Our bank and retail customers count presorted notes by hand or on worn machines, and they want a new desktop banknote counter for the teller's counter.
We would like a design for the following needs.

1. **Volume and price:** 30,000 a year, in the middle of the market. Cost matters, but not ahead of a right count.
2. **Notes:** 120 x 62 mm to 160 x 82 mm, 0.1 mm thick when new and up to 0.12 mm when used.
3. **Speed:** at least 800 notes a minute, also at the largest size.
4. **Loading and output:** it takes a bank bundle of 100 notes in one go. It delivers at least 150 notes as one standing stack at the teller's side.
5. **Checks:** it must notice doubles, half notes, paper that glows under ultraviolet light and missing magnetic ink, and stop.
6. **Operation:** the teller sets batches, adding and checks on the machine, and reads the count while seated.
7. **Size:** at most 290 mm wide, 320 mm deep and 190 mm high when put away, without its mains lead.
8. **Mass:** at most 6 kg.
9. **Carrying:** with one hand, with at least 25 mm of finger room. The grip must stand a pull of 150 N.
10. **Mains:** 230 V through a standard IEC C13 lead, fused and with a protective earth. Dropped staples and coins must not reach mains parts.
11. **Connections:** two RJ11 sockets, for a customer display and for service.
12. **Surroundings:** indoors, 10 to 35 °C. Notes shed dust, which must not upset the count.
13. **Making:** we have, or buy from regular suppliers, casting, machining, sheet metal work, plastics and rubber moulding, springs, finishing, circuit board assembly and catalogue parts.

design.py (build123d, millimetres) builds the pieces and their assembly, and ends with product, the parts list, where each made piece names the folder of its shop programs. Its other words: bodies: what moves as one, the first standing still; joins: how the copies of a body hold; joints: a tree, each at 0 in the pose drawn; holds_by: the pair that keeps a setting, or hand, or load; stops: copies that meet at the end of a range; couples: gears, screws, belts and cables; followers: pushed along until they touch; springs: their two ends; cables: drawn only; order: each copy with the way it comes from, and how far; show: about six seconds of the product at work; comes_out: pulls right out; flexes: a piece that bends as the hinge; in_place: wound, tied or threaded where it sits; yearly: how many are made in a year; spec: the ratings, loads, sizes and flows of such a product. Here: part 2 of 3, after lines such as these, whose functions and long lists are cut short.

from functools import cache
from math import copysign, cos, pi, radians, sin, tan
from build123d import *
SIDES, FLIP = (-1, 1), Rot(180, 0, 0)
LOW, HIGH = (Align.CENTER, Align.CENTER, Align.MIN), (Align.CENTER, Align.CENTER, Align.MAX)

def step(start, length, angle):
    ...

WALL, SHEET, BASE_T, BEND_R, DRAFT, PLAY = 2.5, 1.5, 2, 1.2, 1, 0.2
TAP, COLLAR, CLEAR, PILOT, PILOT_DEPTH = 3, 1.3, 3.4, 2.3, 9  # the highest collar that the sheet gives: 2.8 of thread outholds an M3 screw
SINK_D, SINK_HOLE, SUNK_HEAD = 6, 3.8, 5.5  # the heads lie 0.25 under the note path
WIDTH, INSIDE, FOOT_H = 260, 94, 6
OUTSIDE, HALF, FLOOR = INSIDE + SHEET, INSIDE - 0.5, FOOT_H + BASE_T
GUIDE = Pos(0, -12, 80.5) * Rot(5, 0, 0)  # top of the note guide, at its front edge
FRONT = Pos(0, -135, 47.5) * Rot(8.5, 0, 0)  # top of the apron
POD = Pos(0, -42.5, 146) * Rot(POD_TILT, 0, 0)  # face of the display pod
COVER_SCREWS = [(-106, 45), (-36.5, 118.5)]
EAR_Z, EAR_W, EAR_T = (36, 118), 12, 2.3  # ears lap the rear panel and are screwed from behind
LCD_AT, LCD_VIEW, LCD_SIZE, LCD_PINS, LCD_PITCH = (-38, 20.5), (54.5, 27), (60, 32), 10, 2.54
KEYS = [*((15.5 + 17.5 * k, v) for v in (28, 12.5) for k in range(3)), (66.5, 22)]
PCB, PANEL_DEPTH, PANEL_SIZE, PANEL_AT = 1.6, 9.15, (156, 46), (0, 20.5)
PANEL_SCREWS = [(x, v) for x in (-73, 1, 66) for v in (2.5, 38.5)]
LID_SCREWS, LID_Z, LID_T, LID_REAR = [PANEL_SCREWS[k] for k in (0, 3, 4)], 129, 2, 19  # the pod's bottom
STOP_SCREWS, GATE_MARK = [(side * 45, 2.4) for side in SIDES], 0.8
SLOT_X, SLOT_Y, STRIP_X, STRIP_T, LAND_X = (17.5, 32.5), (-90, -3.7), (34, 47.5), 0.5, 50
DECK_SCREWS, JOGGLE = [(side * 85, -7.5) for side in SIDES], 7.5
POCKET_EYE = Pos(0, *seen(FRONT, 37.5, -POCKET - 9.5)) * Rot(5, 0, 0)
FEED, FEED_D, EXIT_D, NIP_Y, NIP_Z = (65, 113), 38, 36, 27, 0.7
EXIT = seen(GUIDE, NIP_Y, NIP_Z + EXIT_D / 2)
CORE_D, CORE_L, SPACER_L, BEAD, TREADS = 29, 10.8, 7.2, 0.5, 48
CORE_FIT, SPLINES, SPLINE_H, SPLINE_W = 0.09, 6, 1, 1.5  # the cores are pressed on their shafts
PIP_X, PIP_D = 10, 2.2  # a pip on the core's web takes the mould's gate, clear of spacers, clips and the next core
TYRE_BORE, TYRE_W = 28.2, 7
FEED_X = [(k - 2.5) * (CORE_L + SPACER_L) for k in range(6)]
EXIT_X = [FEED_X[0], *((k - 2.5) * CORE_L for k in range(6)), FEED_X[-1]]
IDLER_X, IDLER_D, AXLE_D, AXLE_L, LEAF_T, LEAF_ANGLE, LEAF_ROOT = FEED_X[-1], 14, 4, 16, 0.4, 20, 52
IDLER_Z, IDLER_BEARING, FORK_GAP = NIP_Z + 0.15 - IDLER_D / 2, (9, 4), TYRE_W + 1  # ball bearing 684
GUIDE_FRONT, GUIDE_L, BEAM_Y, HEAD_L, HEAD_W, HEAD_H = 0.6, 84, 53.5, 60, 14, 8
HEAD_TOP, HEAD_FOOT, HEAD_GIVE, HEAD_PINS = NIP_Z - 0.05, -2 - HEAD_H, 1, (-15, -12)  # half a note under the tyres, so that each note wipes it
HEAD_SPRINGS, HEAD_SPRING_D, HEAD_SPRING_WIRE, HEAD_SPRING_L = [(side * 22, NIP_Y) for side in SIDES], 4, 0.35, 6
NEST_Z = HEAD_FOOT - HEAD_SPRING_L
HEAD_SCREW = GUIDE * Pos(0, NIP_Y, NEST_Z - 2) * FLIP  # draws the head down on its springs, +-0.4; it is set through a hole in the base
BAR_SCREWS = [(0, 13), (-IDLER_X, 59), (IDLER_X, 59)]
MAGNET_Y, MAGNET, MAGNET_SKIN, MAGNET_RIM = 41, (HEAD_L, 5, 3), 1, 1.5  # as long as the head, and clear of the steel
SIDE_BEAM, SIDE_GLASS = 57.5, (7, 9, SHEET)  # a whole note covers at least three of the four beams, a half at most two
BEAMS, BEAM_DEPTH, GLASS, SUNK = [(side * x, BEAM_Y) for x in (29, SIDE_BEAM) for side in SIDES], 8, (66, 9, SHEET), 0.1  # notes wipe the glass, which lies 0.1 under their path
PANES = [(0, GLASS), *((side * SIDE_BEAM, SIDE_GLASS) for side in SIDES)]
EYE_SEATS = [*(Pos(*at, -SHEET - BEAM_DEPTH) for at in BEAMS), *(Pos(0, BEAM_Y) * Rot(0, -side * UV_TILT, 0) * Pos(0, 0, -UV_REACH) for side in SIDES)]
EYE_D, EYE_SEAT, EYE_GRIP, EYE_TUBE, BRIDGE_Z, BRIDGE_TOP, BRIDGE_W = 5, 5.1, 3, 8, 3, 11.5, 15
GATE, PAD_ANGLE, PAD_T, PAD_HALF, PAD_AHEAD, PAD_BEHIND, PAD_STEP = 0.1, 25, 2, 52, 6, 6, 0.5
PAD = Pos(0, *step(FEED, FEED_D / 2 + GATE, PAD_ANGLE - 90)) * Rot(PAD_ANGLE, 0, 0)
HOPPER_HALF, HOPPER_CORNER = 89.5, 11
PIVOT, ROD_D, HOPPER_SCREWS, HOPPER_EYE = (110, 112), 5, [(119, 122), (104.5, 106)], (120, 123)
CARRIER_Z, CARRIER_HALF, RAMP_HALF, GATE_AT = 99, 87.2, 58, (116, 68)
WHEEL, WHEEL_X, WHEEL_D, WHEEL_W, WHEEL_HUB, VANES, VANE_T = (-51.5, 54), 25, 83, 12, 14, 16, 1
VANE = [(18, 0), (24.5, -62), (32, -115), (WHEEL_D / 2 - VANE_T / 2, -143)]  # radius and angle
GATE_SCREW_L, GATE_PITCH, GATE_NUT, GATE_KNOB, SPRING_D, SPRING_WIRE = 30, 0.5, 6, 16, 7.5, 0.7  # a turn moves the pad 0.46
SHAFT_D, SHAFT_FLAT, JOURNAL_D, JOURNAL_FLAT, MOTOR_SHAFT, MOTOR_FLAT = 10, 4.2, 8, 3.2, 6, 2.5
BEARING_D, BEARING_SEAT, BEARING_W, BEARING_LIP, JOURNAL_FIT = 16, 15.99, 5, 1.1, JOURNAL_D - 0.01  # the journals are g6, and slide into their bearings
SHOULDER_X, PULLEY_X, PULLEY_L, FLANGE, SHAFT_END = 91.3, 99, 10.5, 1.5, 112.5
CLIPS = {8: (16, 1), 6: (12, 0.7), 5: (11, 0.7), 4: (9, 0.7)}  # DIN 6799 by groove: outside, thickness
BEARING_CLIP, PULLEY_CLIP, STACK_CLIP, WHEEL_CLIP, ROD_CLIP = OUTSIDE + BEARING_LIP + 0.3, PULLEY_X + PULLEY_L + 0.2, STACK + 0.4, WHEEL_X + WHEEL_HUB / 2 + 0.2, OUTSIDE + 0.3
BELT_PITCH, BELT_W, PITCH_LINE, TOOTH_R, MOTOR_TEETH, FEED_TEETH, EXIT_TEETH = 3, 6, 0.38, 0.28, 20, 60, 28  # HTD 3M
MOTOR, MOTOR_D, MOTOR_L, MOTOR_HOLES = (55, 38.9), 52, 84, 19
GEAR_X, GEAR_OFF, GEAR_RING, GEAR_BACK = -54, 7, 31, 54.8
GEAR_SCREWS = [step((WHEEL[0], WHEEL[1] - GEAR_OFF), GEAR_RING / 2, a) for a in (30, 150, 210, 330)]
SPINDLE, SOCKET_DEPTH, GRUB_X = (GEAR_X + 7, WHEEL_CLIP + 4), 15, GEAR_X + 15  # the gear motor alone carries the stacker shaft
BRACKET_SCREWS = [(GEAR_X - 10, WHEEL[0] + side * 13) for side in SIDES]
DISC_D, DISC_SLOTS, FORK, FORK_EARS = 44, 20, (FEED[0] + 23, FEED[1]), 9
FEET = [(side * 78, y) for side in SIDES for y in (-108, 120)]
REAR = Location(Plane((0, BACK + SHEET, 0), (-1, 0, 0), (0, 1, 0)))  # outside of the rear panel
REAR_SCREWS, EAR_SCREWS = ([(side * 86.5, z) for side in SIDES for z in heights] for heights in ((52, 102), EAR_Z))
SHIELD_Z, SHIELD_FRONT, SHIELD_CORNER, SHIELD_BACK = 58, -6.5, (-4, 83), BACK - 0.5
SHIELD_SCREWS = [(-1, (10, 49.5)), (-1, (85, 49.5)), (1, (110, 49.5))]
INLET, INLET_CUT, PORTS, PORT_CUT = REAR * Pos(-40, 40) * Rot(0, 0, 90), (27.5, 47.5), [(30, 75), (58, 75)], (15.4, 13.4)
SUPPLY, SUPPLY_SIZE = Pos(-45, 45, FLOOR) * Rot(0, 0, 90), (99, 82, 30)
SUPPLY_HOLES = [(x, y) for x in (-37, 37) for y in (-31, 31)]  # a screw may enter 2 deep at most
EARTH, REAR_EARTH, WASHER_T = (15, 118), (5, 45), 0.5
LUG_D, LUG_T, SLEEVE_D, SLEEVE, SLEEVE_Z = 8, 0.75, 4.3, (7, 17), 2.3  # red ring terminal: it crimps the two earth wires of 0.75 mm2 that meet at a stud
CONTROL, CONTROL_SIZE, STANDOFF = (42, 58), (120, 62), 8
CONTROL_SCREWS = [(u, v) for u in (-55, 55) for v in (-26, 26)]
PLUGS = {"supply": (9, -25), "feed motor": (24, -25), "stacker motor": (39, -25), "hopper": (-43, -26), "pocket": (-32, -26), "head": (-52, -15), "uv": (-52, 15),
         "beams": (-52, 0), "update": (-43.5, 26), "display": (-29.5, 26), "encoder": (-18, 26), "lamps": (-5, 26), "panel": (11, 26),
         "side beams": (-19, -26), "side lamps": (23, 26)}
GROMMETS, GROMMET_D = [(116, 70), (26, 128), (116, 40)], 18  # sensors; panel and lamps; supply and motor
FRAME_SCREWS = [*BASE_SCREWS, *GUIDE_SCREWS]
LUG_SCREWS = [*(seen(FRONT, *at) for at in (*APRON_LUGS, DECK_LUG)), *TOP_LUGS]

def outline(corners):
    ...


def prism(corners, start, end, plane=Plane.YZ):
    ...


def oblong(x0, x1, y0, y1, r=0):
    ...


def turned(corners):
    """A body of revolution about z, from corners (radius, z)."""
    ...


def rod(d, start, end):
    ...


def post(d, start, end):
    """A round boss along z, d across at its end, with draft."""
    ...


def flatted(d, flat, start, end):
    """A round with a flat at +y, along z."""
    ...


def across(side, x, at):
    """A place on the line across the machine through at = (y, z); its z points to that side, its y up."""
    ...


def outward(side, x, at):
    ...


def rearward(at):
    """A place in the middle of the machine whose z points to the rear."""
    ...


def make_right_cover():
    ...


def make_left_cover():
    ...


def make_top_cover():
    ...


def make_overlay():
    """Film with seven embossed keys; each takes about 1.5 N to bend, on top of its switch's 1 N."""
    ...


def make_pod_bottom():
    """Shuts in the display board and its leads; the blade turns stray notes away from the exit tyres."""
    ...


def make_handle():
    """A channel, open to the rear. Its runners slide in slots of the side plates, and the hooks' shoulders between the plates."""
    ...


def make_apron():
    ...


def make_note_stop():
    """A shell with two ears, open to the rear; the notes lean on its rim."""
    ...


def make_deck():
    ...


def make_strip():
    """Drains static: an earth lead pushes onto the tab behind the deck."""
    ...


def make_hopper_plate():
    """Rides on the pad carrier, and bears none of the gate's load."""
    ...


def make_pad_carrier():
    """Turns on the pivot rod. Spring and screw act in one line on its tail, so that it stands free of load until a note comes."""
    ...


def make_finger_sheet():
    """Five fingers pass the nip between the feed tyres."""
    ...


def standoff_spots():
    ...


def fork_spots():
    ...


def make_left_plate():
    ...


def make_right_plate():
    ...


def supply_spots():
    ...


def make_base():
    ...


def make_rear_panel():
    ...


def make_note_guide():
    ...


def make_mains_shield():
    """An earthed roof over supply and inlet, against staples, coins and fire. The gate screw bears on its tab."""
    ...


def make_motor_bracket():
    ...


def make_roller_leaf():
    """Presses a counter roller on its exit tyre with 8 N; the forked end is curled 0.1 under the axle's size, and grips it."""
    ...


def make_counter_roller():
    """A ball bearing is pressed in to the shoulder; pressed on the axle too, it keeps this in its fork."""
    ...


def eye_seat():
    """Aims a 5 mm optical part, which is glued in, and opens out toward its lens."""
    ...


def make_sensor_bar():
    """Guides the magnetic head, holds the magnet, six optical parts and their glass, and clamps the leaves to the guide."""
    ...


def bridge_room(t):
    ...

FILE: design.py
def make_lamp_bridge():
    """The upper note guide; it carries the four counting lamps."""
    with BuildPart() as part:
        add(bridge_room(0))
        fillet(part.edges().filter_by(Axis.X).group_by(Axis.Z)[0], 3)
        add(bridge_room(2), mode=Mode.SUBTRACT)
        add([prism(oblong(BEAM_Y - 5, BEAM_Y + 5, BRIDGE_TOP - 2, BRIDGE_TOP), side * (HALF - 1), side * (OUTSIDE + 1)) for side in SIDES])
        add([Pos(*at) * post(EYE_TUBE, BRIDGE_Z + 1, BRIDGE_TOP) for at in BEAMS])
        add([Pos(*at, BRIDGE_TOP) * FLIP * eye_seat() for at in BEAMS], mode=Mode.SUBTRACT)
    return part.part


def make_retard_pad():
    with BuildPart() as part:
        with BuildSketch():
            add(outline(oblong(-PAD_HALF, PAD_HALF, -PAD_AHEAD, PAD_BEHIND - 0.1, 1)))
        extrude(amount=-PAD_T)
    return part.part

def spoked(hub_l, rim_d, rim_w, play):
    """Hub with a D bore, web and rim, parted in the middle."""
    half = [(7, 1, 0.4), (rim_d / 2 - 2, 1, 0.4), (rim_d / 2 - 1.9, rim_w / 2), (rim_d / 2, rim_w / 2, 0.4)]
    half = [(0, hub_l / 2), (6.85, hub_l / 2), *half]
    return turned([*half, *((r, -z, *rest) for r, z, *rest in half[::-1])]) - flatted(SHAFT_D + play, SHAFT_FLAT + play / 2, -hub_l, hub_l)


def bead(d):
    """A ring round the middle of a core keeps its tyre from walking off, and splines drive it."""
    with BuildPart() as part:
        add(turned([(d / 2 - BEAD, -3 * BEAD), (d / 2 + BEAD, -BEAD), (d / 2 + BEAD, BEAD), (d / 2 - BEAD, 3 * BEAD)]))
        with PolarLocations(d / 2, SPLINES):
            Box(2 * SPLINE_H, SPLINE_W, TYRE_W)
    return part.part


def make_roller_core():
    with BuildPart() as part:
        add([spoked(CORE_L, CORE_D, TYRE_W, -CORE_FIT), bead(CORE_D)])
        add(Pos(PIP_X, 0) * post(PIP_D, 0, CORE_L / 2))
    return part.part


def make_feed_tyre():
    tread = [step((0, 0), r, (k + part) * 360 / TREADS) for k in range(TREADS) for r, part in ((FEED_D / 2, 0), (FEED_D / 2, 0.5), (FEED_D / 2 - 0.8, 0.6))]
    with BuildPart() as part:
        with BuildSketch():
            Polygon(*tread, align=None)
            Circle(TYRE_BORE / 2, mode=Mode.SUBTRACT)
        extrude(amount=TYRE_W / 2, both=True)
        add(bead(TYRE_BORE), mode=Mode.SUBTRACT)
    return part.part


def make_exit_tyre():
    return turned([(TYRE_BORE / 2, -TYRE_W / 2), (EXIT_D / 2, -TYRE_W / 2, 0.5), (EXIT_D / 2, TYRE_W / 2, 0.5), (TYRE_BORE / 2, TYRE_W / 2)]) - bead(TYRE_BORE)


def spacer(length):
    bore, slope = (SHAFT_D + PLAY) / 2, length * tan(radians(0.55))
    return turned([(bore + slope, -length / 2), (bore + slope + 1.6, -length / 2), (bore + 1.6, length / 2), (bore, length / 2)])


def make_roller_spacer():
    return spacer(SPACER_L)


def make_wheel_spacer():
    return spacer(2 * WHEEL_X - WHEEL_HUB)


def make_stacker_wheel():
    tip = WHEEL_D / 2
    with BuildPart() as part:
        with BuildSketch():
            with BuildSketch(mode=Mode.PRIVATE) as vane:
                with BuildLine():
                    root = ThreePointArc([step((0, 0), *at) for at in VANE[:3]])
                    TangentArc(root @ 1, step((0, 0), *VANE[3]), tangent=root % 1)
                    offset(amount=VANE_T / 2)
                make_face()
            with PolarLocations(0, VANES):
                add(vane.sketch)
            Circle(VANE[0][0], mode=Mode.SUBTRACT)
        extrude(amount=WHEEL_W / 2, both=True)
        add(turned([(0, -WHEEL_W), (tip - 16, -WHEEL_W), (tip + 0.3, -0.7), (tip + 0.3, 0.7), (tip - 16, WHEEL_W), (0, WHEEL_W)]), mode=Mode.INTERSECT)  # pointed tips
        add(spoked(WHEEL_HUB, 2 * VANE[0][0] + 1.6, WHEEL_W, PLAY))
    return part.part


# Shafts and drive

def grooves(d, spots):
    """E-clip grooves d across that begin at these distances from the middle."""
    return [turned(oblong(d / 2, 8, z, z + copysign(CLIPS[d][1] + 0.05, z))) for z in spots]

def make_roller_shaft():
    """For both feed and exit rollers."""
    r = JOURNAL_FIT / 2
    half = [(SHAFT_D / 2, SHOULDER_X - 0.3), (SHAFT_D / 2 - 0.3, SHOULDER_X), (r, SHOULDER_X), (r, SHAFT_END - 0.5), (r - 0.5, SHAFT_END), (0, SHAFT_END)]
    with BuildPart() as part:
        add(turned([*((r, -z) for r, z in half[::-1]), *half]))
        for side in SIDES:
            add(grooves(8, [side * STACK_CLIP]) + grooves(6, [side * BEARING_CLIP, side * PULLEY_CLIP]), mode=Mode.SUBTRACT)
            add(prism(oblong(JOURNAL_FLAT, 6, side * PULLEY_X, side * SHAFT_END), -6, 6), mode=Mode.SUBTRACT)
        add(prism(oblong(SHAFT_FLAT, 6, -SHOULDER_X, SHOULDER_X), -6, 6), mode=Mode.SUBTRACT)
    return part.part


def make_stacker_shaft():
    (left, right), r = SPINDLE, SHAFT_D / 2
    socket = [(0, left + SOCKET_DEPTH + 1.8), (MOTOR_SHAFT / 2, left + SOCKET_DEPTH), (MOTOR_SHAFT / 2, left)]
    with BuildPart() as part:
        add(turned([*socket, (r - 0.3, left), (r, left + 0.3), (r, right - 0.3), (r - 0.3, right), (0, right)]))
        add(grooves(8, [-WHEEL_CLIP, WHEEL_CLIP]), mode=Mode.SUBTRACT)
        add(prism(oblong(SHAFT_FLAT, 6, -WHEEL_CLIP - 0.5, right), -6, 6), mode=Mode.SUBTRACT)
        add(Pos(0, 0, GRUB_X) * Rot(-90, 0, 0) * rod(TAP, 0, SHAFT_D), mode=Mode.SUBTRACT)
    return part.part


ROD_END = ROD_CLIP + 2.5


def make_pivot_rod():
    half = [(ROD_D / 2, ROD_END - 0.4), (ROD_D / 2 - 0.4, ROD_END), (0, ROD_END)]
    return turned([*((r, -z) for r, z in half[::-1]), *half]).cut(*grooves(4, [-ROD_CLIP, ROD_CLIP]))


def pitch_r(teeth):
    return teeth * BELT_PITCH / pi / 2


def pulley(teeth, d, flat):
    """One flange each; the exit pulley stands the other way round, so that the belt is kept."""
    r, hub = pitch_r(teeth) - PITCH_LINE, d / 2 + 2
    with BuildPart() as part:
        with BuildSketch(Plane.XY.offset(FLANGE)):
            Circle(r)
            with PolarLocations(r, teeth):
                SlotOverall(2.5, 1.9, mode=Mode.SUBTRACT)
            offset(amount=-TOOTH_R)
            offset(amount=TOOTH_R)
        extrude(amount=PULLEY_L - 2 * FLANGE)
        add(rod(2 * r + 4, 0, FLANGE))
        if r - hub > 5:
            add(turned([(hub, 2, 0.4), (r - 3.1, 2, 0.4), (r - 3, PULLEY_L), (hub - 0.15, PULLEY_L)]), mode=Mode.SUBTRACT)
        add(post(2 * hub - 0.3, 1, PULLEY_L))
        add(flatted(d + 0.1, flat + 0.05, 0, PULLEY_L), mode=Mode.SUBTRACT)
    return part.part


def make_motor_pulley():
    return pulley(MOTOR_TEETH, MOTOR_SHAFT, MOTOR_FLAT)


def make_feed_pulley():
    return pulley(FEED_TEETH, JOURNAL_D, JOURNAL_FLAT)


def make_exit_pulley():
    return pulley(EXIT_TEETH, JOURNAL_D, JOURNAL_FLAT)

def make_encoder_disc():
    with BuildPart() as part:
        with BuildSketch():
            Circle(DISC_D / 2)
            with PolarLocations(DISC_D / 2, DISC_SLOTS):
                RectangleRounded(9, 2.8, 0.5, mode=Mode.SUBTRACT)
        extrude(amount=FLANGE)
        add(post(JOURNAL_D + 3.6, 1, PULLEY_L))
        add(flatted(JOURNAL_D + 0.1, JOURNAL_FLAT + 0.05, 0, PULLEY_L), mode=Mode.SUBTRACT)
    return part.part


def board(size, middle, holes):
    with BuildPart() as part:
        with BuildSketch():
            with Locations(middle):
                RectangleRounded(*size, 2)
            with Locations(holes):
                Circle(1.6, mode=Mode.SUBTRACT)
        extrude(amount=PCB)
    return part.part


def make_control_board():
    return board(CONTROL_SIZE, (0, 0), CONTROL_SCREWS)


def make_display_board():
    return board(PANEL_SIZE, PANEL_AT, PANEL_SCREWS)


# Bought parts

@cache
def screw(d, length, tapping=False, sunk=False):
    """Pan head or countersunk, with a cross recess."""
    head, high = {2.9: (5.5, 2.4), 3: (5.6, 2.4), 3.5: (6.6, 2.9), 4: (8, 3.1)}[d]
    tip = [(0.1 * d, -length), (d / 2, 0.8 * d - length)] if tapping else [(0.38 * d, -length), (d / 2, 0.12 * d - length)]
    top = [(d / 2, (d - SUNK_HEAD) / 2), (SUNK_HEAD / 2, 0), (0, 0)] if sunk else [(d / 2, 0), (head / 2, 0), (head / 2, high, 0.55 * high), (0, high)]
    with BuildPart() as part:
        add(turned([(0, -length), *tip, *top]))
        with Locations((0, 0, top[-1][1])):
            for angle in (0, 90):
                Box(0.9 * d, 0.22 * d, 0.5 * d, rotation=(0, 0, angle), align=HIGH, mode=Mode.SUBTRACT)
    return part.part


@cache
def e_clip(groove):
    d, t = CLIPS[groove]
    with BuildPart() as part:
        with BuildSketch():
            Circle(d / 2)
            Circle(groove / 2, mode=Mode.SUBTRACT)
            Rectangle(0.85 * groove, d, align=(Align.CENTER, Align.MIN), mode=Mode.SUBTRACT)
        extrude(amount=t)
    return part.part


def ring(inner, outer, start, end):
    return turned(oblong(inner / 2, outer / 2, start, end))


def flanged(bore, d, length, flange, lip):
    """The flange's underside lies on z = 0."""
    return turned([(bore / 2, lip - length), (d / 2, lip - length), (d / 2, 0), (flange / 2, 0), (flange / 2, lip), (bore / 2, lip)])


def make_eye(legs=2):
    """A 5 mm lamp or light sensor."""
    with BuildPart() as part:
        add(turned([(0, -1), (2.9, -1), (2.9, 0), (EYE_D / 2, 0), (EYE_D / 2, 7.6, 2.4), (0, 7.6)]))
        with Locations((0, 0, -1)), GridLocations(2.5 / (legs - 1), 0, legs, 1):
            Box(0.5, 0.5, 4, align=HIGH)
    return part.part


def make_head():
    shoulder, nose = HEAD_FOOT + HEAD_H, HEAD_W / 2 - 1.5
    with BuildPart() as part:
        with BuildSketch(Plane.YZ):
            with BuildLine():
                ThreePointArc((nose, -0.6), (0, HEAD_TOP), (-nose, -0.6))
                Polyline((-nose, -0.6), (-nose, shoulder), (nose, shoulder), (nose, -0.6))
            make_face()
            add(outline(oblong(-HEAD_W / 2, HEAD_W / 2, HEAD_FOOT, shoulder)))
        extrude(amount=HEAD_L / 2, both=True)
        add([Pos(x, 0) * rod(0.8, NEST_Z - 2, HEAD_FOOT) for x in HEAD_PINS])
        add(rod(TAP, HEAD_FOOT, HEAD_FOOT + 6), mode=Mode.SUBTRACT)
    return part.part


def make_fork():
    with BuildPart() as part:
        with BuildSketch():
            RectangleRounded(7, 2 * FORK_EARS + 7, 2)
            with GridLocations(0, 2 * FORK_EARS, 1, 2):
                Circle(1.6, mode=Mode.SUBTRACT)
        extrude(amount=WALL)
        disc = PULLEY_X + PULLEY_L - FLANGE / 2 - OUTSIDE
        add(prism(oblong(-4, 6, -3.5, 3.5), 0, disc + 5, Plane.XY))
        add(prism(oblong(-0.5, 6, -3.5, 3.5), disc - 2, disc + 2, Plane.XY), mode=Mode.SUBTRACT)
        add(prism(oblong(-7, -4, -2, 2), 4, 9, Plane.XY))  # three pins
    return part.part


def make_belt():
    """The belt's back; its teeth are left off."""
    with BuildPart() as part:
        with BuildSketch():
            with BuildSketch(mode=Mode.PRIVATE) as hull:
                for at, teeth in ((MOTOR, MOTOR_TEETH), (FEED, FEED_TEETH), (EXIT, EXIT_TEETH)):
                    with Locations(at):
                        Circle(pitch_r(teeth) - PITCH_LINE)
                make_hull()
            add(offset(hull.sketch, 1.2, mode=Mode.PRIVATE))
            add(hull.sketch, mode=Mode.SUBTRACT)
        extrude(amount=BELT_W / 2, both=True)
    return part.part


def make_motor():
    with BuildPart() as part:
        add(turned([(0, -MOTOR_L), (MOTOR_D / 2, -MOTOR_L, 3), (MOTOR_D / 2, 0, 1), (8, 0), (8, 2), (3.05, 2), (3.05, -6), (0, -6)]))
        add([Pos(side * MOTOR_HOLES, 0) * rod(4, -8, 0) for side in SIDES], mode=Mode.SUBTRACT)
        with Locations((-14, 0, -MOTOR_L), (14, 0, -MOTOR_L)):
            Box(0.5, 4.8, 6, align=HIGH)
    return part.part


def make_motor_shaft():
    with BuildPart() as part:
        add(rod(MOTOR_SHAFT, INSIDE - 5.9, SHAFT_END))
        add([*grooves(5, [PULLEY_CLIP]), prism(oblong(MOTOR_FLAT, 6, PULLEY_X, SHAFT_END), -6, 6)], mode=Mode.SUBTRACT)
    return part.part


def make_gear_motor():
    with BuildPart() as part:
        with Locations((0, -GEAR_OFF)):
            add(turned([(0, -GEAR_BACK - 2.5), (5, -GEAR_BACK - 2.5), (5, -GEAR_BACK), (17.25, -GEAR_BACK, 2), (17.25, -24), (18.5, -24), (18.5, 0), (0, 0)]))
            with PolarLocations(GEAR_RING / 2, 6, 30):
                Cylinder(TAP / 2, 6, mode=Mode.SUBTRACT)
            with Locations((-11, 0, -GEAR_BACK), (11, 0, -GEAR_BACK)):
                Box(0.5, 3, 6, align=HIGH)
        Cylinder(6, 6, align=LOW)
        Cylinder(MOTOR_SHAFT / 2 + 0.03, 12, mode=Mode.SUBTRACT)
    return part.part


def make_gear_motor_shaft():
    return rod(MOTOR_SHAFT, -5.9, 21) - prism(oblong(MOTOR_FLAT, 6, 9, 21), -6, 6)


TERMINALS = [(41, -33 + 9.5 * k, 19.5) for k in range(5)]  # live, neutral, earth, minus, plus


def make_supply():
    length, width, height = SUPPLY_SIZE
    with BuildPart() as part:
        Box(length, width, 1.5, align=LOW)
        with Locations((-8.5, 0)):
            Box(length - 17, width, height, align=LOW)
            with Locations((0, 0, height)), GridLocations(8, 8, 8, 8):
                Cylinder(2.5, 2, mode=Mode.SUBTRACT)
        add(prism(oblong(32.5, 47.5, -38.5, 10.5), 0, 17, Plane.XY))
        with Locations(TERMINALS):
            Cylinder(3.3, 2.5, align=HIGH)
        add([Pos(*at) * rod(TAP, 0, 2) for at in SUPPLY_HOLES], mode=Mode.SUBTRACT)
    return part.part


def make_terminal_cover():
    """Part of the supply: shields its terminals."""
    return prism([(32.8, 28.3), (48.3, 28.3), (48.3, 22.5), (49.5, 22.5), (49.5, 29.5), (32.8, 29.5)], -10.25, 38.75, Plane.XZ)


def snap_in(cut, flange, deep):
    """A body that snaps into a cut-out of the rear panel."""
    barbs = [prism([(side * (cut[0] / 2 - 0.5), -SHEET - 0.1), (side * (cut[0] / 2 + 1), -SHEET - 0.1), (side * (cut[0] / 2 - 0.5), -SHEET - 7)], -4, 4, Plane.XZ) for side in SIDES]
    with BuildPart() as part:
        for grow, amount in ((3.6, flange), (-0.4, -deep)):
            with BuildSketch():
                RectangleRounded(cut[0] + grow, cut[1] + grow, 2)
            extrude(amount=amount)
        add(barbs)
    return part.part


INLET_TABS = [(-4, 17.5), (4, 17.5), (0, -11.5), (-7, -15.5), (7, -15.5), (-4, 10.5), (4, 10.5)]  # switched live and neutral, earth, fused live, neutral, the switch's feeds


def make_inlet():
    """IEC 60320 C14 with a two-pole switch. Its drawer holds a T2A 5 x 20 fuse, and its tabs take insulated receptacles; both are left undrawn."""
    with BuildPart() as part:
        add(snap_in(INLET_CUT, 3, 24))
        add(prism([(-12.3, -21.8), (12.3, -21.8), (12.3, -10.2), (7.3, -5.2), (-7.3, -5.2), (-12.3, -10.2)], -13.5, 3, Plane.XY), mode=Mode.SUBTRACT)
        with Locations([(*at, -14) for at in INLET_TABS[2:5]]):
            Box(2, 4, 15.5, align=LOW)
        with Locations([(*at, -24) for at in INLET_TABS]):
            Box(0.8, 4.8, 8, align=HIGH)
        add(prism(oblong(-9.6, 9.6, 7.5, 20.5), -6, 3, Plane.XY), mode=Mode.SUBTRACT)
        add(prism(oblong(-12, 12, -3.7, 4.3), 1.5, 3, Plane.XY) - prism(oblong(-11.5, 11.5, -3.2, 3.8), 1.5, 3, Plane.XY), mode=Mode.SUBTRACT)
    return part.part


def make_rocker():
    return prism([(-8.8, 3.2), (0, 1.8), (8.8, 3.2), (8.2, -3), (-8.2, -3)], -6.3, 6.3, Plane.XZ)


def make_port():
    """Takes a six-position modular plug (RJ11)."""
    return snap_in(PORT_CUT, 1.5, 16).cut(prism(oblong(-4.95, 4.95, -2.5, 4.3), -11, 2, Plane.XY), prism(oblong(-2, 2, -5, 0), -11, 2, Plane.XY))


def make_lcd():
    with BuildPart() as part:
        add(prism(oblong(-LCD_SIZE[0] / 2, LCD_SIZE[0] / 2, -LCD_SIZE[1] / 2, LCD_SIZE[1] / 2, 0.5), 3.3, PANEL_DEPTH - 0.1, Plane.XY))
        with GridLocations(LCD_PITCH, LCD_SIZE[1] - 2, LCD_PINS, 2):
            Box(0.6, 0.4, 3.3, align=LOW)
    return part.part


def make_switch():
    with BuildPart() as part:
        Box(6, 6, 3.5, align=LOW)
        with GridLocations(7.4, 4.5, 2, 2):
            Box(1.6, 0.7, 0.3, align=LOW)
        add(rod(3.6, 2.5, 3.5), mode=Mode.SUBTRACT)
    return part.part


def make_ring_lug():
    """Barrel and sleeve are drawn as one."""
    with BuildPart() as part:
        add(ring(4.3, LUG_D, 0, LUG_T))
        add(prism(oblong(-9, -3, -1.4, 1.4), 0, LUG_T, Plane.XY))
        add(Pos(0, 0, SLEEVE_Z) * Rot(0, -90, 0) * rod(SLEEVE_D, *SLEEVE))
    return part.part


@cache
def toothed_washer(d):
    """DIN 6797 A for a screw of size d, pressed flat."""
    with BuildPart() as part:
        add(ring(d + 0.1 * (d - 1), 2 * d, 0, (d + 1) / 10))
        with PolarLocations(d, 2 * d):
            Box(d / 2, 0.3 * d, 2, mode=Mode.SUBTRACT)
    return part.part


def make_gate_screw():
    r = GATE_KNOB / 2
    with BuildPart() as part:
        add(turned([(0, -GATE_SCREW_L), (TAP / 2, -GATE_SCREW_L, 0.5), (TAP / 2, 0), (4, 0), (4, 6, 1), (r, 6, 0.4), (r, 9.5, 0.4), (0, 9.5)]))
        with PolarLocations(r + 0.2, 24):
            Cylinder(0.6, 9.5, align=LOW, mode=Mode.SUBTRACT)
    return part.part


def coil(d, wire, length):
    return ring(d - 2 * wire, d, 0, length)


def make_grommet():
    r = GROMMET_D / 2
    return turned([(7, -SHEET - 2), (r + 2.5, -SHEET - 2, 1), (r + 2.5, -SHEET), (r, -SHEET), (r, 0), (r + 2.5, 0), (r + 2.5, 2, 1), (7, 2)])


def make_cable_tie():
    """Closed round a loom just inside its grommet, which the head can't pass."""
    return ring(11, 13, -1.25, 1.25) + prism(oblong(-2.5, 2.5, 6, 9.6, 1), -2.35, 2.35, Plane.XY)


PANEL = POD * Pos(0, 0, -PANEL_DEPTH)  # top of the display board
BOARD = outward(-1, INSIDE + STANDOFF, CONTROL)
GEAR = across(1, GEAR_X, WHEEL)
IDLERS = [GUIDE * Pos(side * IDLER_X, NIP_Y, IDLER_Z) * Rot(0, 90, 0) for side in SIDES]
LAMPS = [GUIDE * Pos(*at, BRIDGE_TOP) * FLIP for at in BEAMS]
EYES = [GUIDE * place for place in EYE_SEATS]
HOPPER_SENSOR = rearward(HOPPER_EYE) * FLIP
EARTHS = [(Pos(*EARTH, FLOOR) * Rot(0, 0, 90), BASE_T), (REAR * Pos(*REAR_EARTH, -SHEET) * FLIP * Rot(0, 0, -90), SHEET)]  # inner faces, and the sheet under them
MOTOR_SEATS = [outward(1, OUTSIDE, (MOTOR[0] + side * MOTOR_HOLES, MOTOR[1])) for side in SIDES]
GATE_SPRING_L = SHIELD_BACK - SHEET - GATE_AT[0]
SEATS = [(side, at) for at in (FEED, EXIT) for side in SIDES]
CORES = [across(1, x, at) for at, row in ((FEED, FEED_X), (EXIT, EXIT_X)) for x in row]
SPACERS = [across(1, x + (CORE_L + SPACER_L) / 2, at) for at, row in ((FEED, FEED_X[:-1]), (EXIT, (EXIT_X[0], EXIT_X[-2]))) for x in row]

if __name__ == "__main__":
    core, feed_tyre, exit_tyre, roller_spacer, shaft, wheel = make_roller_core(), make_feed_tyre(), make_exit_tyre(), make_roller_spacer(), make_roller_shaft(), make_stacker_wheel()
    strip, leaf, roller, eye, switch, port, grommet = make_strip(), make_roller_leaf(), make_counter_roller(), make_eye(), make_switch(), make_port(), make_grommet()
    foot = turned([(1.65, 0), (1.65, -2.2), (3.4, -2.2), (3.4, -FOOT_H), (5, -FOOT_H, 0.7), (6, 0)])  # its moulded-in steel washer is left undrawn
    nut = extrude(RegularPolygon(3.5, 6, major_radius=False), 3.2) - rod(4, 0, 3.2)
    assembly = Compound(children=[
        Pos() * make_left_cover(),  # Left cover-1
        Pos() * make_right_cover(),  # Right cover-1
        Pos() * make_top_cover(),  # Top cover-1
        POD * make_overlay(),  # Overlay-1
        Pos() * make_pod_bottom(),  # Pod bottom-1
        Pos() * make_handle(),  # Handle-1
        FRONT * make_apron(),  # Apron-1
        FRONT * make_note_stop(),  # Note stop-1
        Pos() * make_deck(),  # Deck-1
        *[Pos(side * sum(STRIP_X) / 2, 0, 0) * strip for side in SIDES],  # Static strip
        Pos() * make_hopper_plate(),  # Hopper plate-1
        Pos() * make_pad_carrier(),  # Pad carrier-1
        PAD * make_retard_pad(),  # Retard pad-1
        PAD * make_finger_sheet(),  # Finger sheet-1
        across(1, 0, PIVOT) * make_pivot_rod(),  # Pivot rod-1
        Pos() * make_left_plate(),  # Left plate-1
        Pos() * make_right_plate(),  # Right plate-1
        Pos() * make_base(),  # Base-1
        REAR * make_rear_panel(),  # Rear panel-1
        Pos() * make_mains_shield(),  # Mains shield-1
        GUIDE * make_note_guide(),  # Note guide-1
        GUIDE * make_sensor_bar(),  # Sensor bar-1
        GUIDE * make_lamp_bridge(),  # Lamp bridge-1
        *[GUIDE * Pos(side * IDLER_X, 0) * leaf for side in SIDES],  # Roller leaf
        *[place * roller for place in IDLERS],  # Counter roller

        *[place * Pos(0, 0, -IDLER_BEARING[1] / 2) * ring(5.9, IDLER_BEARING[0], 0, IDLER_BEARING[1]) for place in IDLERS],  # Roller bearing outer ring
        *[place * Pos(0, 0, -IDLER_BEARING[1] / 2) * ring(AXLE_D, 5.6, 0, IDLER_BEARING[1]) for place in IDLERS],  # Roller bearing inner ring
        *[place * Pos(0, 0, -AXLE_L / 2) * rod(AXLE_D, 0, AXLE_L) for place in IDLERS],  # Roller axle
        *[across(1, 0, at) * shaft for at in (FEED, EXIT)],  # Roller shaft
        *[place * core for place in CORES],  # Roller core
        *[place * feed_tyre for place in CORES[:6]],  # Feed tyre
        *[place * exit_tyre for place in CORES[6:]],  # Exit tyre
        *[place * roller_spacer for place in SPACERS],  # Roller spacer
        *[outward(side, OUTSIDE, at) * flanged(13, BEARING_D, BEARING_W, 18, BEARING_LIP) for side, at in SEATS],  # Bearing outer ring
        *[outward(side, OUTSIDE, at) * ring(JOURNAL_D, 12.9, BEARING_LIP - BEARING_W + 0.3, BEARING_LIP - 0.3).fuse(ring(JOURNAL_D, 10.6, BEARING_LIP - BEARING_W, BEARING_LIP)) for side, at in SEATS],  # Bearing inner ring
        across(1, PULLEY_X, MOTOR) * make_motor_pulley(),  # Motor pulley-1
        across(1, PULLEY_X, FEED) * make_feed_pulley(),  # Feed pulley-1
        across(-1, PULLEY_X + PULLEY_L, EXIT) * make_exit_pulley(),  # Exit pulley-1
        across(1, PULLEY_X + PULLEY_L / 2, (0, 0)) * make_belt(),  # Belt-1
        across(1, -PULLEY_X - PULLEY_L, FEED) * make_encoder_disc(),  # Encoder disc-1
        outward(-1, OUTSIDE, FORK) * make_fork(),  # Encoder sensor-1
        across(1, INSIDE, MOTOR) * make_motor(),  # Feed motor-1
        across(1, 0, MOTOR) * make_motor_shaft(),  # Feed motor shaft-1
        Pos() * make_motor_bracket(),  # Motor bracket-1
        GEAR * make_gear_motor(),  # Stacker motor-1
        GEAR * make_gear_motor_shaft(),  # Stacker motor shaft-1
        across(1, 0, WHEEL) * make_stacker_shaft(),  # Stacker shaft-1
        *[across(1, side * WHEEL_X, WHEEL) * wheel for side in SIDES],  # Stacker wheel
        across(1, 0, WHEEL) * make_wheel_spacer(),  # Wheel spacer-1
        Pos(GRUB_X, WHEEL[0], WHEEL[1] + MOTOR_FLAT + 3) * (rod(TAP, -3, 0) - extrude(RegularPolygon(0.75, 6, major_radius=False), -1.2)),  # Set screw-1
        *[outward(side, STACK_CLIP, at) * e_clip(8) for side, at in SEATS],  # Roller clip
        *[outward(side, WHEEL_CLIP, WHEEL) * e_clip(8) for side in SIDES],  # Wheel clip
        *[outward(side, BEARING_CLIP, at) * e_clip(6) for side, at in SEATS],  # Bearing clip
        *[outward(side, PULLEY_CLIP, at) * e_clip(6) for side, at in SEATS if (side, at) != (-1, EXIT)],  # Pulley clip
        outward(1, PULLEY_CLIP, MOTOR) * e_clip(5),  # Motor clip-1

        *[outward(side, ROD_CLIP, PIVOT) * e_clip(4) for side in SIDES],  # Rod clip
        rearward((SHIELD_BACK, GATE_AT[1])) * make_gate_screw(),  # Gate screw-1
        rearward((GATE_AT[0] - SHEET, GATE_AT[1])) * FLIP * ring(TAP, 7.5, 0, 3.6).fuse(ring(TAP, GATE_NUT, -SHEET, 0)),  # Gate nut-1
        rearward(GATE_AT) * coil(SPRING_D, SPRING_WIRE, GATE_SPRING_L),  # Gate spring-1
        GUIDE * Pos(0, NIP_Y) * make_head(),  # Magnetic head-1
        *[GUIDE * Pos(*at, NEST_Z) * coil(HEAD_SPRING_D, HEAD_SPRING_WIRE, HEAD_SPRING_L) for at in HEAD_SPRINGS],  # Head spring
        HEAD_SCREW * (rod(TAP, -12, 0) + rod(5.5, 0, 3) - Pos(0, 0, 3) * extrude(RegularPolygon(1.25, 6, major_radius=False), -1.65)),  # Head screw-1
        GUIDE * Pos(0, MAGNET_Y, -SUNK - MAGNET_SKIN) * Box(*MAGNET, align=HIGH),  # Magnet-1
        GUIDE * Pos(0, BEAM_Y, -SUNK) * Box(*GLASS, align=HIGH),  # Dust glass-1
        *[GUIDE * Pos(x, BEAM_Y, -SUNK) * Box(*pane, align=HIGH) for x, pane in PANES[1:]],  # Side glass
        *[place * eye for place in LAMPS],  # Counting lamp
        *[place * eye for place in EYES[:4]],  # Counting sensor
        EYES[4] * eye,  # UV lamp-1
        EYES[5] * eye,  # UV sensor-1
        *[place * make_eye(3) for place in (HOPPER_SENSOR, POCKET_EYE)],  # Note sensor
        BOARD * make_control_board(),  # Control board-1
        *[outward(-1, INSIDE, at) * ring(TAP, 4.2, 0, STANDOFF) for at in standoff_spots()],  # Standoff
        PANEL * Pos(0, 0, -PCB) * make_display_board(),  # Display board-1
        PANEL * Pos(*LCD_AT) * make_lcd(),  # LCD-1
        *[PANEL * Pos(*at) * switch for at in KEYS],  # Key switch
        *[PANEL * Pos(*at) * rod(3.5, 2.75, 9.5) for at in KEYS],  # Key button
        SUPPLY * make_supply(),  # Power supply-1
        SUPPLY * make_terminal_cover(),  # Terminal cover-1
        INLET * make_inlet(),  # Mains inlet-1
        INLET * Pos(0, 14, 2) * Rot(0, -9, 0) * make_rocker(),  # Mains rocker-1
        *[REAR * Pos(*at) * port for at in PORTS],  # Port
        *[place * Pos(0, 0, -t) * rod(4, 0, 10) for place, t in EARTHS],  # Earth stud
        *[place * make_ring_lug() for place, _ in EARTHS],  # Earth lug
        *[place * Pos(0, 0, LUG_T) * toothed_washer(4) for place, _ in EARTHS],  # Earth washer
        *[place * Pos(0, 0, LUG_T + WASHER_T) * nut for place, _ in EARTHS],  # Earth nut
        *[outward(-1, OUTSIDE, at) * grommet for at in GROMMETS],  # Grommet
        *[outward(-1, INSIDE - 4.35, at) * make_cable_tie() for at in GROMMETS],  # Cable tie
        *[Pos(*at, FOOT_H) * foot for at in FEET],  # Foot
        *[Pos(*at, FOOT_H - 2.2) * FLIP * screw(3, 6) for at in FEET],  # Foot screw
        *[outward(side, OUTSIDE, at) * screw(3, 6) for side in SIDES for at in FRAME_SCREWS],  # Frame screw
        *[outward(side, OUTSIDE, at) * screw(2.9, 9.5, True) for side in SIDES for at in LUG_SCREWS],  # Housing screw
        *[across(-side, side * INSIDE, at) * screw(3.5, 13, True) for side in SIDES for at in COVER_SCREWS],  # Cover screw
        *[REAR * Pos(*at) * screw(3, 6) for at in REAR_SCREWS],  # Rear screw
        *[REAR * Pos(*at, EAR_T - 0.05) * screw(3, 8) for at in EAR_SCREWS],  # Ear screw
        *[outward(side, OUTSIDE, at) * screw(3, 6) for side, at in SHIELD_SCREWS],  # Shield screw
        *[outward(side, HOPPER_HALF, at) * screw(3, 6) for side in SIDES for at in HOPPER_SCREWS],  # Hopper screw
        *[GUIDE * Pos(*at, WALL - JOGGLE) * screw(3, 6) for at in DECK_SCREWS],  # Deck screw
        *[GUIDE * Pos(*at, (SUNK_HEAD - SINK_D) / 2) * screw(2.9, 9.5, True, True) for at in BAR_SCREWS],  # Guide screw
        *[FRONT * Pos(*at, -WALL) * FLIP * screw(2.9, 9.5, True) for at in STOP_SCREWS],  # Stop screw
        *[PANEL * Pos(*at, -PCB) * FLIP * screw(2.9, 8, True) for at in PANEL_SCREWS if at not in LID_SCREWS],  # Panel screw
        *[PANEL * Pos(*at, -PCB - LID_T) * FLIP * screw(2.9, 9.5, True) for at in LID_SCREWS],  # Pod screw
        *[BOARD * Pos(*at, PCB) * screw(3, 6) for at in CONTROL_SCREWS],  # Board screw
        *[outward(-1, OUTSIDE + WALL, at) * screw(3, 6) for at in fork_spots()],  # Sensor screw
        *[place * toothed_washer(4) for place in MOTOR_SEATS],  # Motor washer
        *[place * Pos(0, 0, WASHER_T) * screw(4, 8) for place in MOTOR_SEATS],  # Motor screw
        *[across(1, GEAR_X + SHEET, at) * screw(3, 4) for at in GEAR_SCREWS],  # Gearbox screw
        *[Pos(*at, FOOT_H) * FLIP * screw(3, 5) for at in BRACKET_SCREWS],  # Bracket screw
        *[Pos(*at, FOOT_H) * FLIP * toothed_washer(3) for at in supply_spots()],  # Supply washer
        *[Pos(*at, FOOT_H - 0.4) * FLIP * screw(3, 4) for at in supply_spots()],  # Supply screw
    ])


def made(name, material, finish, **more):
    return {name: {"folder": name.lower().replace(" ", "_"), "material": material, "finish": finish, **more}}


def unit(what, material, finish, grams, **more):
    return {"bought": what, "material": material, "finish": finish, "grams": grams, **more}


def thread(d, pitch, start, end, male=False):
    return {"male": male, "d": d, "pitch": pitch, "from": start, "to": end}


def some(name, first, last=None):
    """Copies first to last; with one number, that many."""
    return [f"{name}-{k}" for k in (range(first, last + 1) if last else range(1, first + 1))]


def spot(place, *at):
    return [round(v, 2) for v in (place * Pos(*at)).position]


def way(place, sign=1):
    return [round(sign * v, 4) for v in Plane(place).z_dir]


def put(copies, side, travel=30, **more):
    return {"put": [copies] if isinstance(copies, str) else copies, "from": side, "travel": travel, **more}


def group(name, first, *steps):
    return {"group": name, "steps": [{"put": [first]}, *steps]}


def rollers(name, shaft, cores, tyres, spacers, spaced, clips):
    """Tyres go on their cores; cores are pressed on along the flat, with their spacers, between two clips."""
    steps = [group(f"{name} roller {k}", core, put(tyre, RIGHT)) for k, (core, tyre) in enumerate(zip(cores, tyres))]
    row, spacers = [], iter(spacers)
    for k in range(len(cores)):
        row += [put(f"@{name} roller {k}", RIGHT, 180), *([put(next(spacers), RIGHT, 180)] if k in spaced else [])]
    return [*steps, group(name, shaft, put(clips[0], DOWN), *row, put(clips[1], DOWN))]


def bearings(side, *numbers):
    return [put([f"Bearing outer ring-{k}", f"Bearing inner ring-{k}"], side) for k in numbers]


def wire(d, colour, *points, body="frame"):
    ways = [(Vector(*points[min(k + 1, len(points) - 1)]) - Vector(*points[max(k - 1, 0)])).normalized() for k in range(len(points))]
    return {"d": d, "finish": f"{colour} plastic", "through": [["frame" if k else body, list(p), [round(v, 3) for v in w]] for k, (p, w) in enumerate(zip(points, ways))]}


def lead(start, via, plug, shift, hole=None, lane=0, colour="white", d=1, body="frame"):
    """From a part, through one of the grommets, down onto a plug of the control board."""
    through = [(x, *step(GROMMETS[hole], 2 + lane % 2 * 2.5, 47 * lane + 9 * shift)) for x in (-84, -OUTSIDE, -110)] if hole is not None else []
    u, v = PLUGS[plug]
    return wire(d, colour, *start, *[(x, y + shift / 2, z + lane / 3) for x, y, z in via], *through, spot(BOARD, u + shift, v, 13), spot(BOARD, u + shift, v, PCB), body=body)


def leads(place, tips, via, plug, first, hole, lane=0, pitch=2, **more):
    """One lead from each terminal of a part; they leave along its -z."""
    return [lead([spot(place, *tip), spot(place, tip[0], tip[1], tip[2] - 3)], via, plug, first + k * pitch, hole, lane, ("red", "white", "black", "yellow", "orange", "grey")[k], **more) for k, tip in enumerate(tips)]


def mains(colour, tab, *onward):
    return wire(2.2, colour, spot(INLET, *INLET_TABS[tab], -32), spot(INLET, *INLET_TABS[tab], -38), *onward)


def terminal(k):
    """In under the cover, onto a terminal of the power supply."""
    x, y, z = TERMINALS[k]
    return [spot(SUPPLY, x + 22 + 2 * k, y + 3, z + 3), spot(SUPPLY, x + 9, y, z), spot(SUPPLY, x, y, z)]


LEFT, RIGHT, UP, DOWN, AHEAD, BEHIND = [-1, 0, 0], [1, 0, 0], [0, 0, 1], [0, 0, -1], [0, -1, 0], [0, 1, 0]
HANDS, BLACK, PALE, DARK_STEEL = ("left", "right"), "#232224 plastic", "#e4e4e6 plastic", "#232224 paint"
FEED_MOTOR, GEAR_MOTOR = "permanent-magnet DC motor 52 mm, 24 V 25 W, 2000 rpm, 0.12 N m, 6 mm shaft with flat and clip groove", "gear motor 37 mm, 24 V, 100 rpm, 0.35 N m"
POWER = "enclosed power supply 24 V 50 W, 2.2 A, 99 x 82 x 30"
BEARING, MAINS, TACT = "flanged ball bearing F688ZZ 8 x 16 x 5", "IEC appliance inlet with switch and fuse, C14, 10 A, snap-in, 1.5 mm", "tactile switch 6 x 6 x 9.5, surface mount, 1 N"
IDLER_RINGS = ("Roller bearing outer ring", "Roller bearing inner ring")
UNDER_GUIDE, TWO_LEGS, THREE_LEGS = [(-40, 70, 62), (-70, 108, 66)], [(-1.25, 0, -5), (1.25, 0, -5)], [(-1.25, 0, -5), (0, 0, -5), (1.25, 0, -5)]
IN_BRIDGE = [*(spot(GUIDE, x, BEAM_Y + dy, z) for x, dy, z in ((44, -1, 9), (29, 2.5, 14.5), (18, -1, 9), (-12, -1, 9), (-29, 2.5, 14.5), (-44, 0, 9), (-SIDE_BEAM, 3.5, 15.5), (-70, 0, 9))), (-76, 28, 114)]  # the lamps' leads are glued into the bridge, clear of the tyres
EARTH_PARTS, (BARREL, REAR_BARREL) = ("Earth lug", "Earth washer", "Earth nut"), (spot(place, -SLEEVE[1], 0, SLEEVE_Z) for place, _ in EARTHS)
GATE_SHUT, GATE_OPEN = -0.14, 3.2  # the pad on the tyres; its carrier on the note guide
GATE_TURNS = round(radians(GATE_OPEN) * (PIVOT[1] - GATE_AT[1]) / GATE_PITCH * 360)

product = {
    "name": "Banknote counter",
    "yearly": 30000,
    "pieces": {
        **made("Left cover", "ABS V0", BLACK), **made("Right cover", "ABS V0", BLACK), **made("Apron", "ABS V0", BLACK), **made("Note stop", "ABS", BLACK),
        **made("Top cover", "ABS", PALE), **made("Deck", "ABS V0", "#d6d6d8 plastic"), **made("Handle", "PA6-GF30", "#c9c9cc plastic"), **made("Hopper plate", "ABS V0", BLACK),
        **made("Pod bottom", "ABS", BLACK), **made("Finger sheet", "stainless spring steel 301", "stainless steel"), **made("Head spring", "stainless steel 304", "stainless steel"),
        **made("Pad carrier", "galvanised steel DX51D", "zinc steel"), **made("Mains shield", "galvanised steel DX51D", "zinc steel"),
        **made("Overlay", "PET", "#2c2c30 plastic"), **made("Static strip", "stainless steel 304", "chrome"), **made("Retard pad", "rubber EPDM", "black rubber"),
        **made("Left plate", "steel DC01", DARK_STEEL), **made("Right plate", "steel DC01", DARK_STEEL), **made("Rear panel", "steel DC01", DARK_STEEL), **made("Note guide", "steel DC01", DARK_STEEL),
        **made("Base", "steel DC01", DARK_STEEL), **made("Motor bracket", "galvanised steel DX51D", "zinc steel"),
        **made("Sensor bar", "ABS", BLACK), **made("Lamp bridge", "ABS", BLACK), **made("Roller leaf", "stainless spring steel 301", "stainless steel", flexible=True),
        **made("Roller shaft", "free-cutting steel 11SMnPb30", "nickel"), **made("Stacker shaft", "free-cutting steel 11SMnPb30", "nickel"), **made("Pivot rod", "free-cutting steel 11SMnPb30", "nickel"),
        **made("Feed tyre", "rubber NR", "#4a4a4c rubber"), **made("Exit tyre", "rubber NR", "#4a4a4c rubber"), **made("Gate spring", "spring steel", "steel"),
        **{k: v for name in ("Stacker wheel", "Roller core", "Roller spacer", "Wheel spacer", "Counter roller", "Motor pulley", "Feed pulley", "Exit pulley", "Encoder disc")
           for k, v in made(name, "acetal (POM)", "black plastic").items()},
        **made("Control board", "FR4", "green"), **made("Display board", "FR4", "green"),
        "Feed motor": unit(FEED_MOTOR, "steel", "zinc steel", 810, threads=[thread(4, 0.7, [side * MOTOR_HOLES, 0, 0], [side * MOTOR_HOLES, 0, -8]) for side in SIDES]),
        "Feed motor shaft": unit(FEED_MOTOR, "steel", "steel", 5),
        "Stacker motor": unit(GEAR_MOTOR, "steel", "zinc steel", 158, threads=[thread(3, 0.5, [y - WHEEL[0], z - WHEEL[1], 0], [y - WHEEL[0], z - WHEEL[1], -3]) for y, z in GEAR_SCREWS]),
        "Stacker motor shaft": unit(GEAR_MOTOR, "steel", "steel", 7),

        "Belt": unit("timing belt HTD 3M, 6 wide, endless, 312 long, 104 teeth", "rubber", "black rubber", 4, flexible=True),
        "Bearing outer ring": unit(BEARING, "steel", "steel", 2.6), "Bearing inner ring": unit(BEARING, "steel", "steel", 1.6),
        "Terminal cover": unit(POWER, "pc", "clear", 1.5),
        "Power supply": unit(POWER, "aluminium", "aluminium", 230, threads=[thread(3, 0.5, [*at, 0], [*at, 2]) for at in SUPPLY_HOLES]),
        "Mains inlet": unit(MAINS, "pa6", "black plastic", 27), "Mains rocker": unit(MAINS, "pc", "red plastic", 1.5),
        "Port": unit("modular panel socket RJ11, snap-in", "pa6", "black plastic", 3),
        "LCD": unit("segment LCD glass 60 x 32, two rows, with LED backlight 5 V 30 mA", "glass", "#bfe2f5 plastic", 22),
        "Key switch": unit(TACT, "pa6", "black plastic", 0.25), "Key button": unit(TACT, "pom", "grey plastic", 0.1),
        "Magnetic head": unit("long magnetic read head for banknotes, 60 mm, with an M3 fixing hole", "steel", "stainless steel", 35, threads=[thread(3, 0.5, [0, 0, HEAD_FOOT], [0, 0, HEAD_FOOT + 6])]),
        "Magnet": unit("block magnet NdFeB N35, 60 x 5 x 3, magnetised through its 3 mm", "steel", "nickel", 6.8),
        "Dust glass": unit("borosilicate glass 66 x 9 x 1.5, clear to 365 nm, edges ground", "glass", "clear", 2),
        "Side glass": unit("borosilicate glass 7 x 9 x 1.5, edges ground", "glass", "clear", 0.2),
        "Encoder sensor": unit("slotted optical switch, side mounting, 5 V", "pc", "black plastic", 2),
        "Counting lamp": unit("infrared LED 5 mm, 940 nm, 20 mA, 0.03 W", "epoxy", "clear", 0.3), "Counting sensor": unit("phototransistor 5 mm, 940 nm", "epoxy", "black plastic", 0.3),
        "UV lamp": unit("ultraviolet LED 5 mm, 365 nm, 20 mA, 0.07 W", "epoxy", "clear", 0.3), "UV sensor": unit("filtered photodiode 5 mm", "epoxy", "blue plastic", 0.3),
        "Note sensor": unit("reflective infrared sensor 5 mm, three leads, 5 V", "epoxy", "black plastic", 0.4),
        "Gate screw": unit("knurled thumb screw M3 x 30, with collar, head 16 x 9.5", "stainless steel 303", "stainless steel", 9, threads=[thread(3, GATE_PITCH, [0, 0, 0], [0, 0, -GATE_SCREW_L], True)]),
        "Gate nut": unit("self-clinching lock nut M3 with nylon insert, for a 6 mm hole", "steel", "zinc steel", 1.1, threads=[thread(3, GATE_PITCH, [0, 0, 3.6], [0, 0, -SHEET])]),
        "Guide screw": unit("countersunk tapping screw ISO 7050 2.9 x 9.5", "steel", "zinc steel", 0.5, threads=[thread(2.9, -1.1, [0, 0, -1.5], [0, 0, -9.5], True)]),
        "Earth lug": unit("insulated ring terminal for an M4 stud, 0.5-1.5 mm2", "copper", "tin", 0.64),
        **{name: unit(f"toothed lock washer DIN 6797 A for M{d}", "steel", "zinc steel", grams) for name, d, grams in (("Earth washer", 4, 0.11), ("Motor washer", 4, 0.11), ("Supply washer", 3, 0.05))},
        "Grommet": unit("rubber grommet for a 18 mm hole, 18 x 14, 1.5 mm panel", "rubber", "black rubber", 1.5),
        "Cable tie": unit("nylon cable tie, 2.5 wide, closed round 11", "pa66", "white plastic", 0.2, flexible=True),
        "Foot": unit("rubber foot 12 x 6, screw hole M3, 3 kg", "rubber", "black rubber", 0.9),
        **{name: {"bought": size} for size, names in {  # the set screw and the head, gearbox, bracket and sensor screws go in with thread lock
            "ISO7045 M3x4": ["Gearbox screw", "Supply screw"], "ISO7045 M3x5": ["Bracket screw"],
            "ISO7045 M3x6": ["Frame screw", "Rear screw", "Deck screw", "Board screw", "Foot screw", "Sensor screw", "Shield screw", "Hopper screw"], "ISO7045 M3x8": ["Ear screw"],
            "ISO4762 M3x12": ["Head screw"], "STUD M4x10": ["Earth stud"], "ISO4032 M4": ["Earth nut"], "ISO7045 M4x8": ["Motor screw"],
            "TAPPING 2.9x8": ["Panel screw"], "TAPPING 2.9x9.5": ["Housing screw", "Stop screw", "Pod screw"], "TAPPING 3.5x13": ["Cover screw"], "ISO4026 M3x3": ["Set screw"],
            "DIN6799 8": ["Roller clip", "Wheel clip"], "DIN6799 6": ["Bearing clip", "Pulley clip"], "DIN6799 5": ["Motor clip"], "DIN6799 4": ["Rod clip"],
            "ISO2338 4x16": ["Roller axle"], "STANDOFF M3x8": ["Standoff"], "BEARING 684": IDLER_RINGS}.items() for name in names},
    },
    "bodies": {
        "frame": ["Base-1"],
        "motor": ["Feed motor shaft-1", "Motor pulley-1", "Motor clip-1"],
        "feed": ["Roller shaft-1", *some("Roller core", 6), *some("Feed tyre", 6), *some("Roller spacer", 5), "Feed pulley-1", "Encoder disc-1",
                 *(copy for name in ("Roller clip", "Bearing clip", "Pulley clip", "Bearing inner ring") for copy in some(name, 2))],
        "exit": ["Roller shaft-2", *some("Roller core", 7, 14), *some("Exit tyre", 8), *some("Roller spacer", 6, 7), "Exit pulley-1", "Pulley clip-3",
                 *(copy for name in ("Roller clip", "Bearing clip", "Bearing inner ring") for copy in some(name, 3, 4))],
        "stacker": ["Stacker motor shaft-1", "Stacker shaft-1", "Set screw-1", "Wheel spacer-1", *some("Stacker wheel", 2), *some("Wheel clip", 2)],
        **{f"{hand} roller": [f"Counter roller-{k}", f"Roller bearing outer ring-{k}"] for k, hand in enumerate(HANDS, 1)},
        **{f"{hand} leaf": [f"Roller leaf-{k}", f"Roller axle-{k}", f"Roller bearing inner ring-{k}"] for k, hand in enumerate(HANDS, 1)},
        "hopper": ["Pad carrier-1", "Hopper plate-1", "Retard pad-1", "Finger sheet-1", "Gate nut-1", "Note sensor-1", *some("Hopper screw", 4)],
        "head": ["Magnetic head-1", "Head screw-1"], "gate screw": ["Gate screw-1"], "handle": ["Handle-1"], "rocker": ["Mains rocker-1"], "terminal cover": ["Terminal cover-1"],
        **{f"key {k}": [copy] for k, copy in enumerate(some("Key button", 7), 1)},
    },

    "joins": [
        ["Overlay-1", "Top cover-1", "glue"], ["Retard pad-1", "Pad carrier-1", "glue"], ["Finger sheet-1", "Hopper plate-1", "glue"], *([strip, "Deck-1", "glue"] for strip in some("Static strip", 2)),
        *([tyre, core, "press"] for tyre, core in zip(some("Feed tyre", 6) + some("Exit tyre", 8), some("Roller core", 14))),  # stretched over the core's bead
        *([core, f"Roller shaft-{1 + (k >= len(FEED_X))}", "press"] for k, core in enumerate(some("Roller core", 14))),
        *([f"{name}-{k}", f"{seat}-{k}", "press"] for name, seat in zip(IDLER_RINGS, ("Counter roller", "Roller axle")) for k in (1, 2)),  # the axles are m6
        *([copy, plate, "press"] for copy, plate in zip(some("Bearing outer ring", 4), ["Left plate-1", "Right plate-1"] * 2)),
        *([axle, leaf, "clamp"] for axle, leaf in zip(some("Roller axle", 2), some("Roller leaf", 2))),
        # Nut, studs and standoffs are self-clinching: the bare sheet flows into their undercuts, before it is painted
        ["Gate nut-1", "Pad carrier-1", "press"], ["Earth stud-1", "Base-1", "press"], ["Earth stud-2", "Rear panel-1", "press"],
        *([copy, "Left plate-1", "press"] for copy in some("Standoff", 4)),
        *([copy, "Rear panel-1", "snap"] for copy in ("Mains inlet-1", *some("Port", 2))),
        *([copy, "Sensor bar-1", "glue"] for copy in (*some("Counting sensor", 4), "UV lamp-1", "UV sensor-1", "Magnet-1", "Dust glass-1", *some("Side glass", 2))), *([copy, "Lamp bridge-1", "glue"] for copy in some("Counting lamp", 4)),
        ["Note sensor-1", "Hopper plate-1", "glue"], ["Note sensor-2", "Deck-1", "glue"],
        *([copy, "Display board-1", "solder"] for copy in ("LCD-1", *some("Key switch", 7))),
    ],
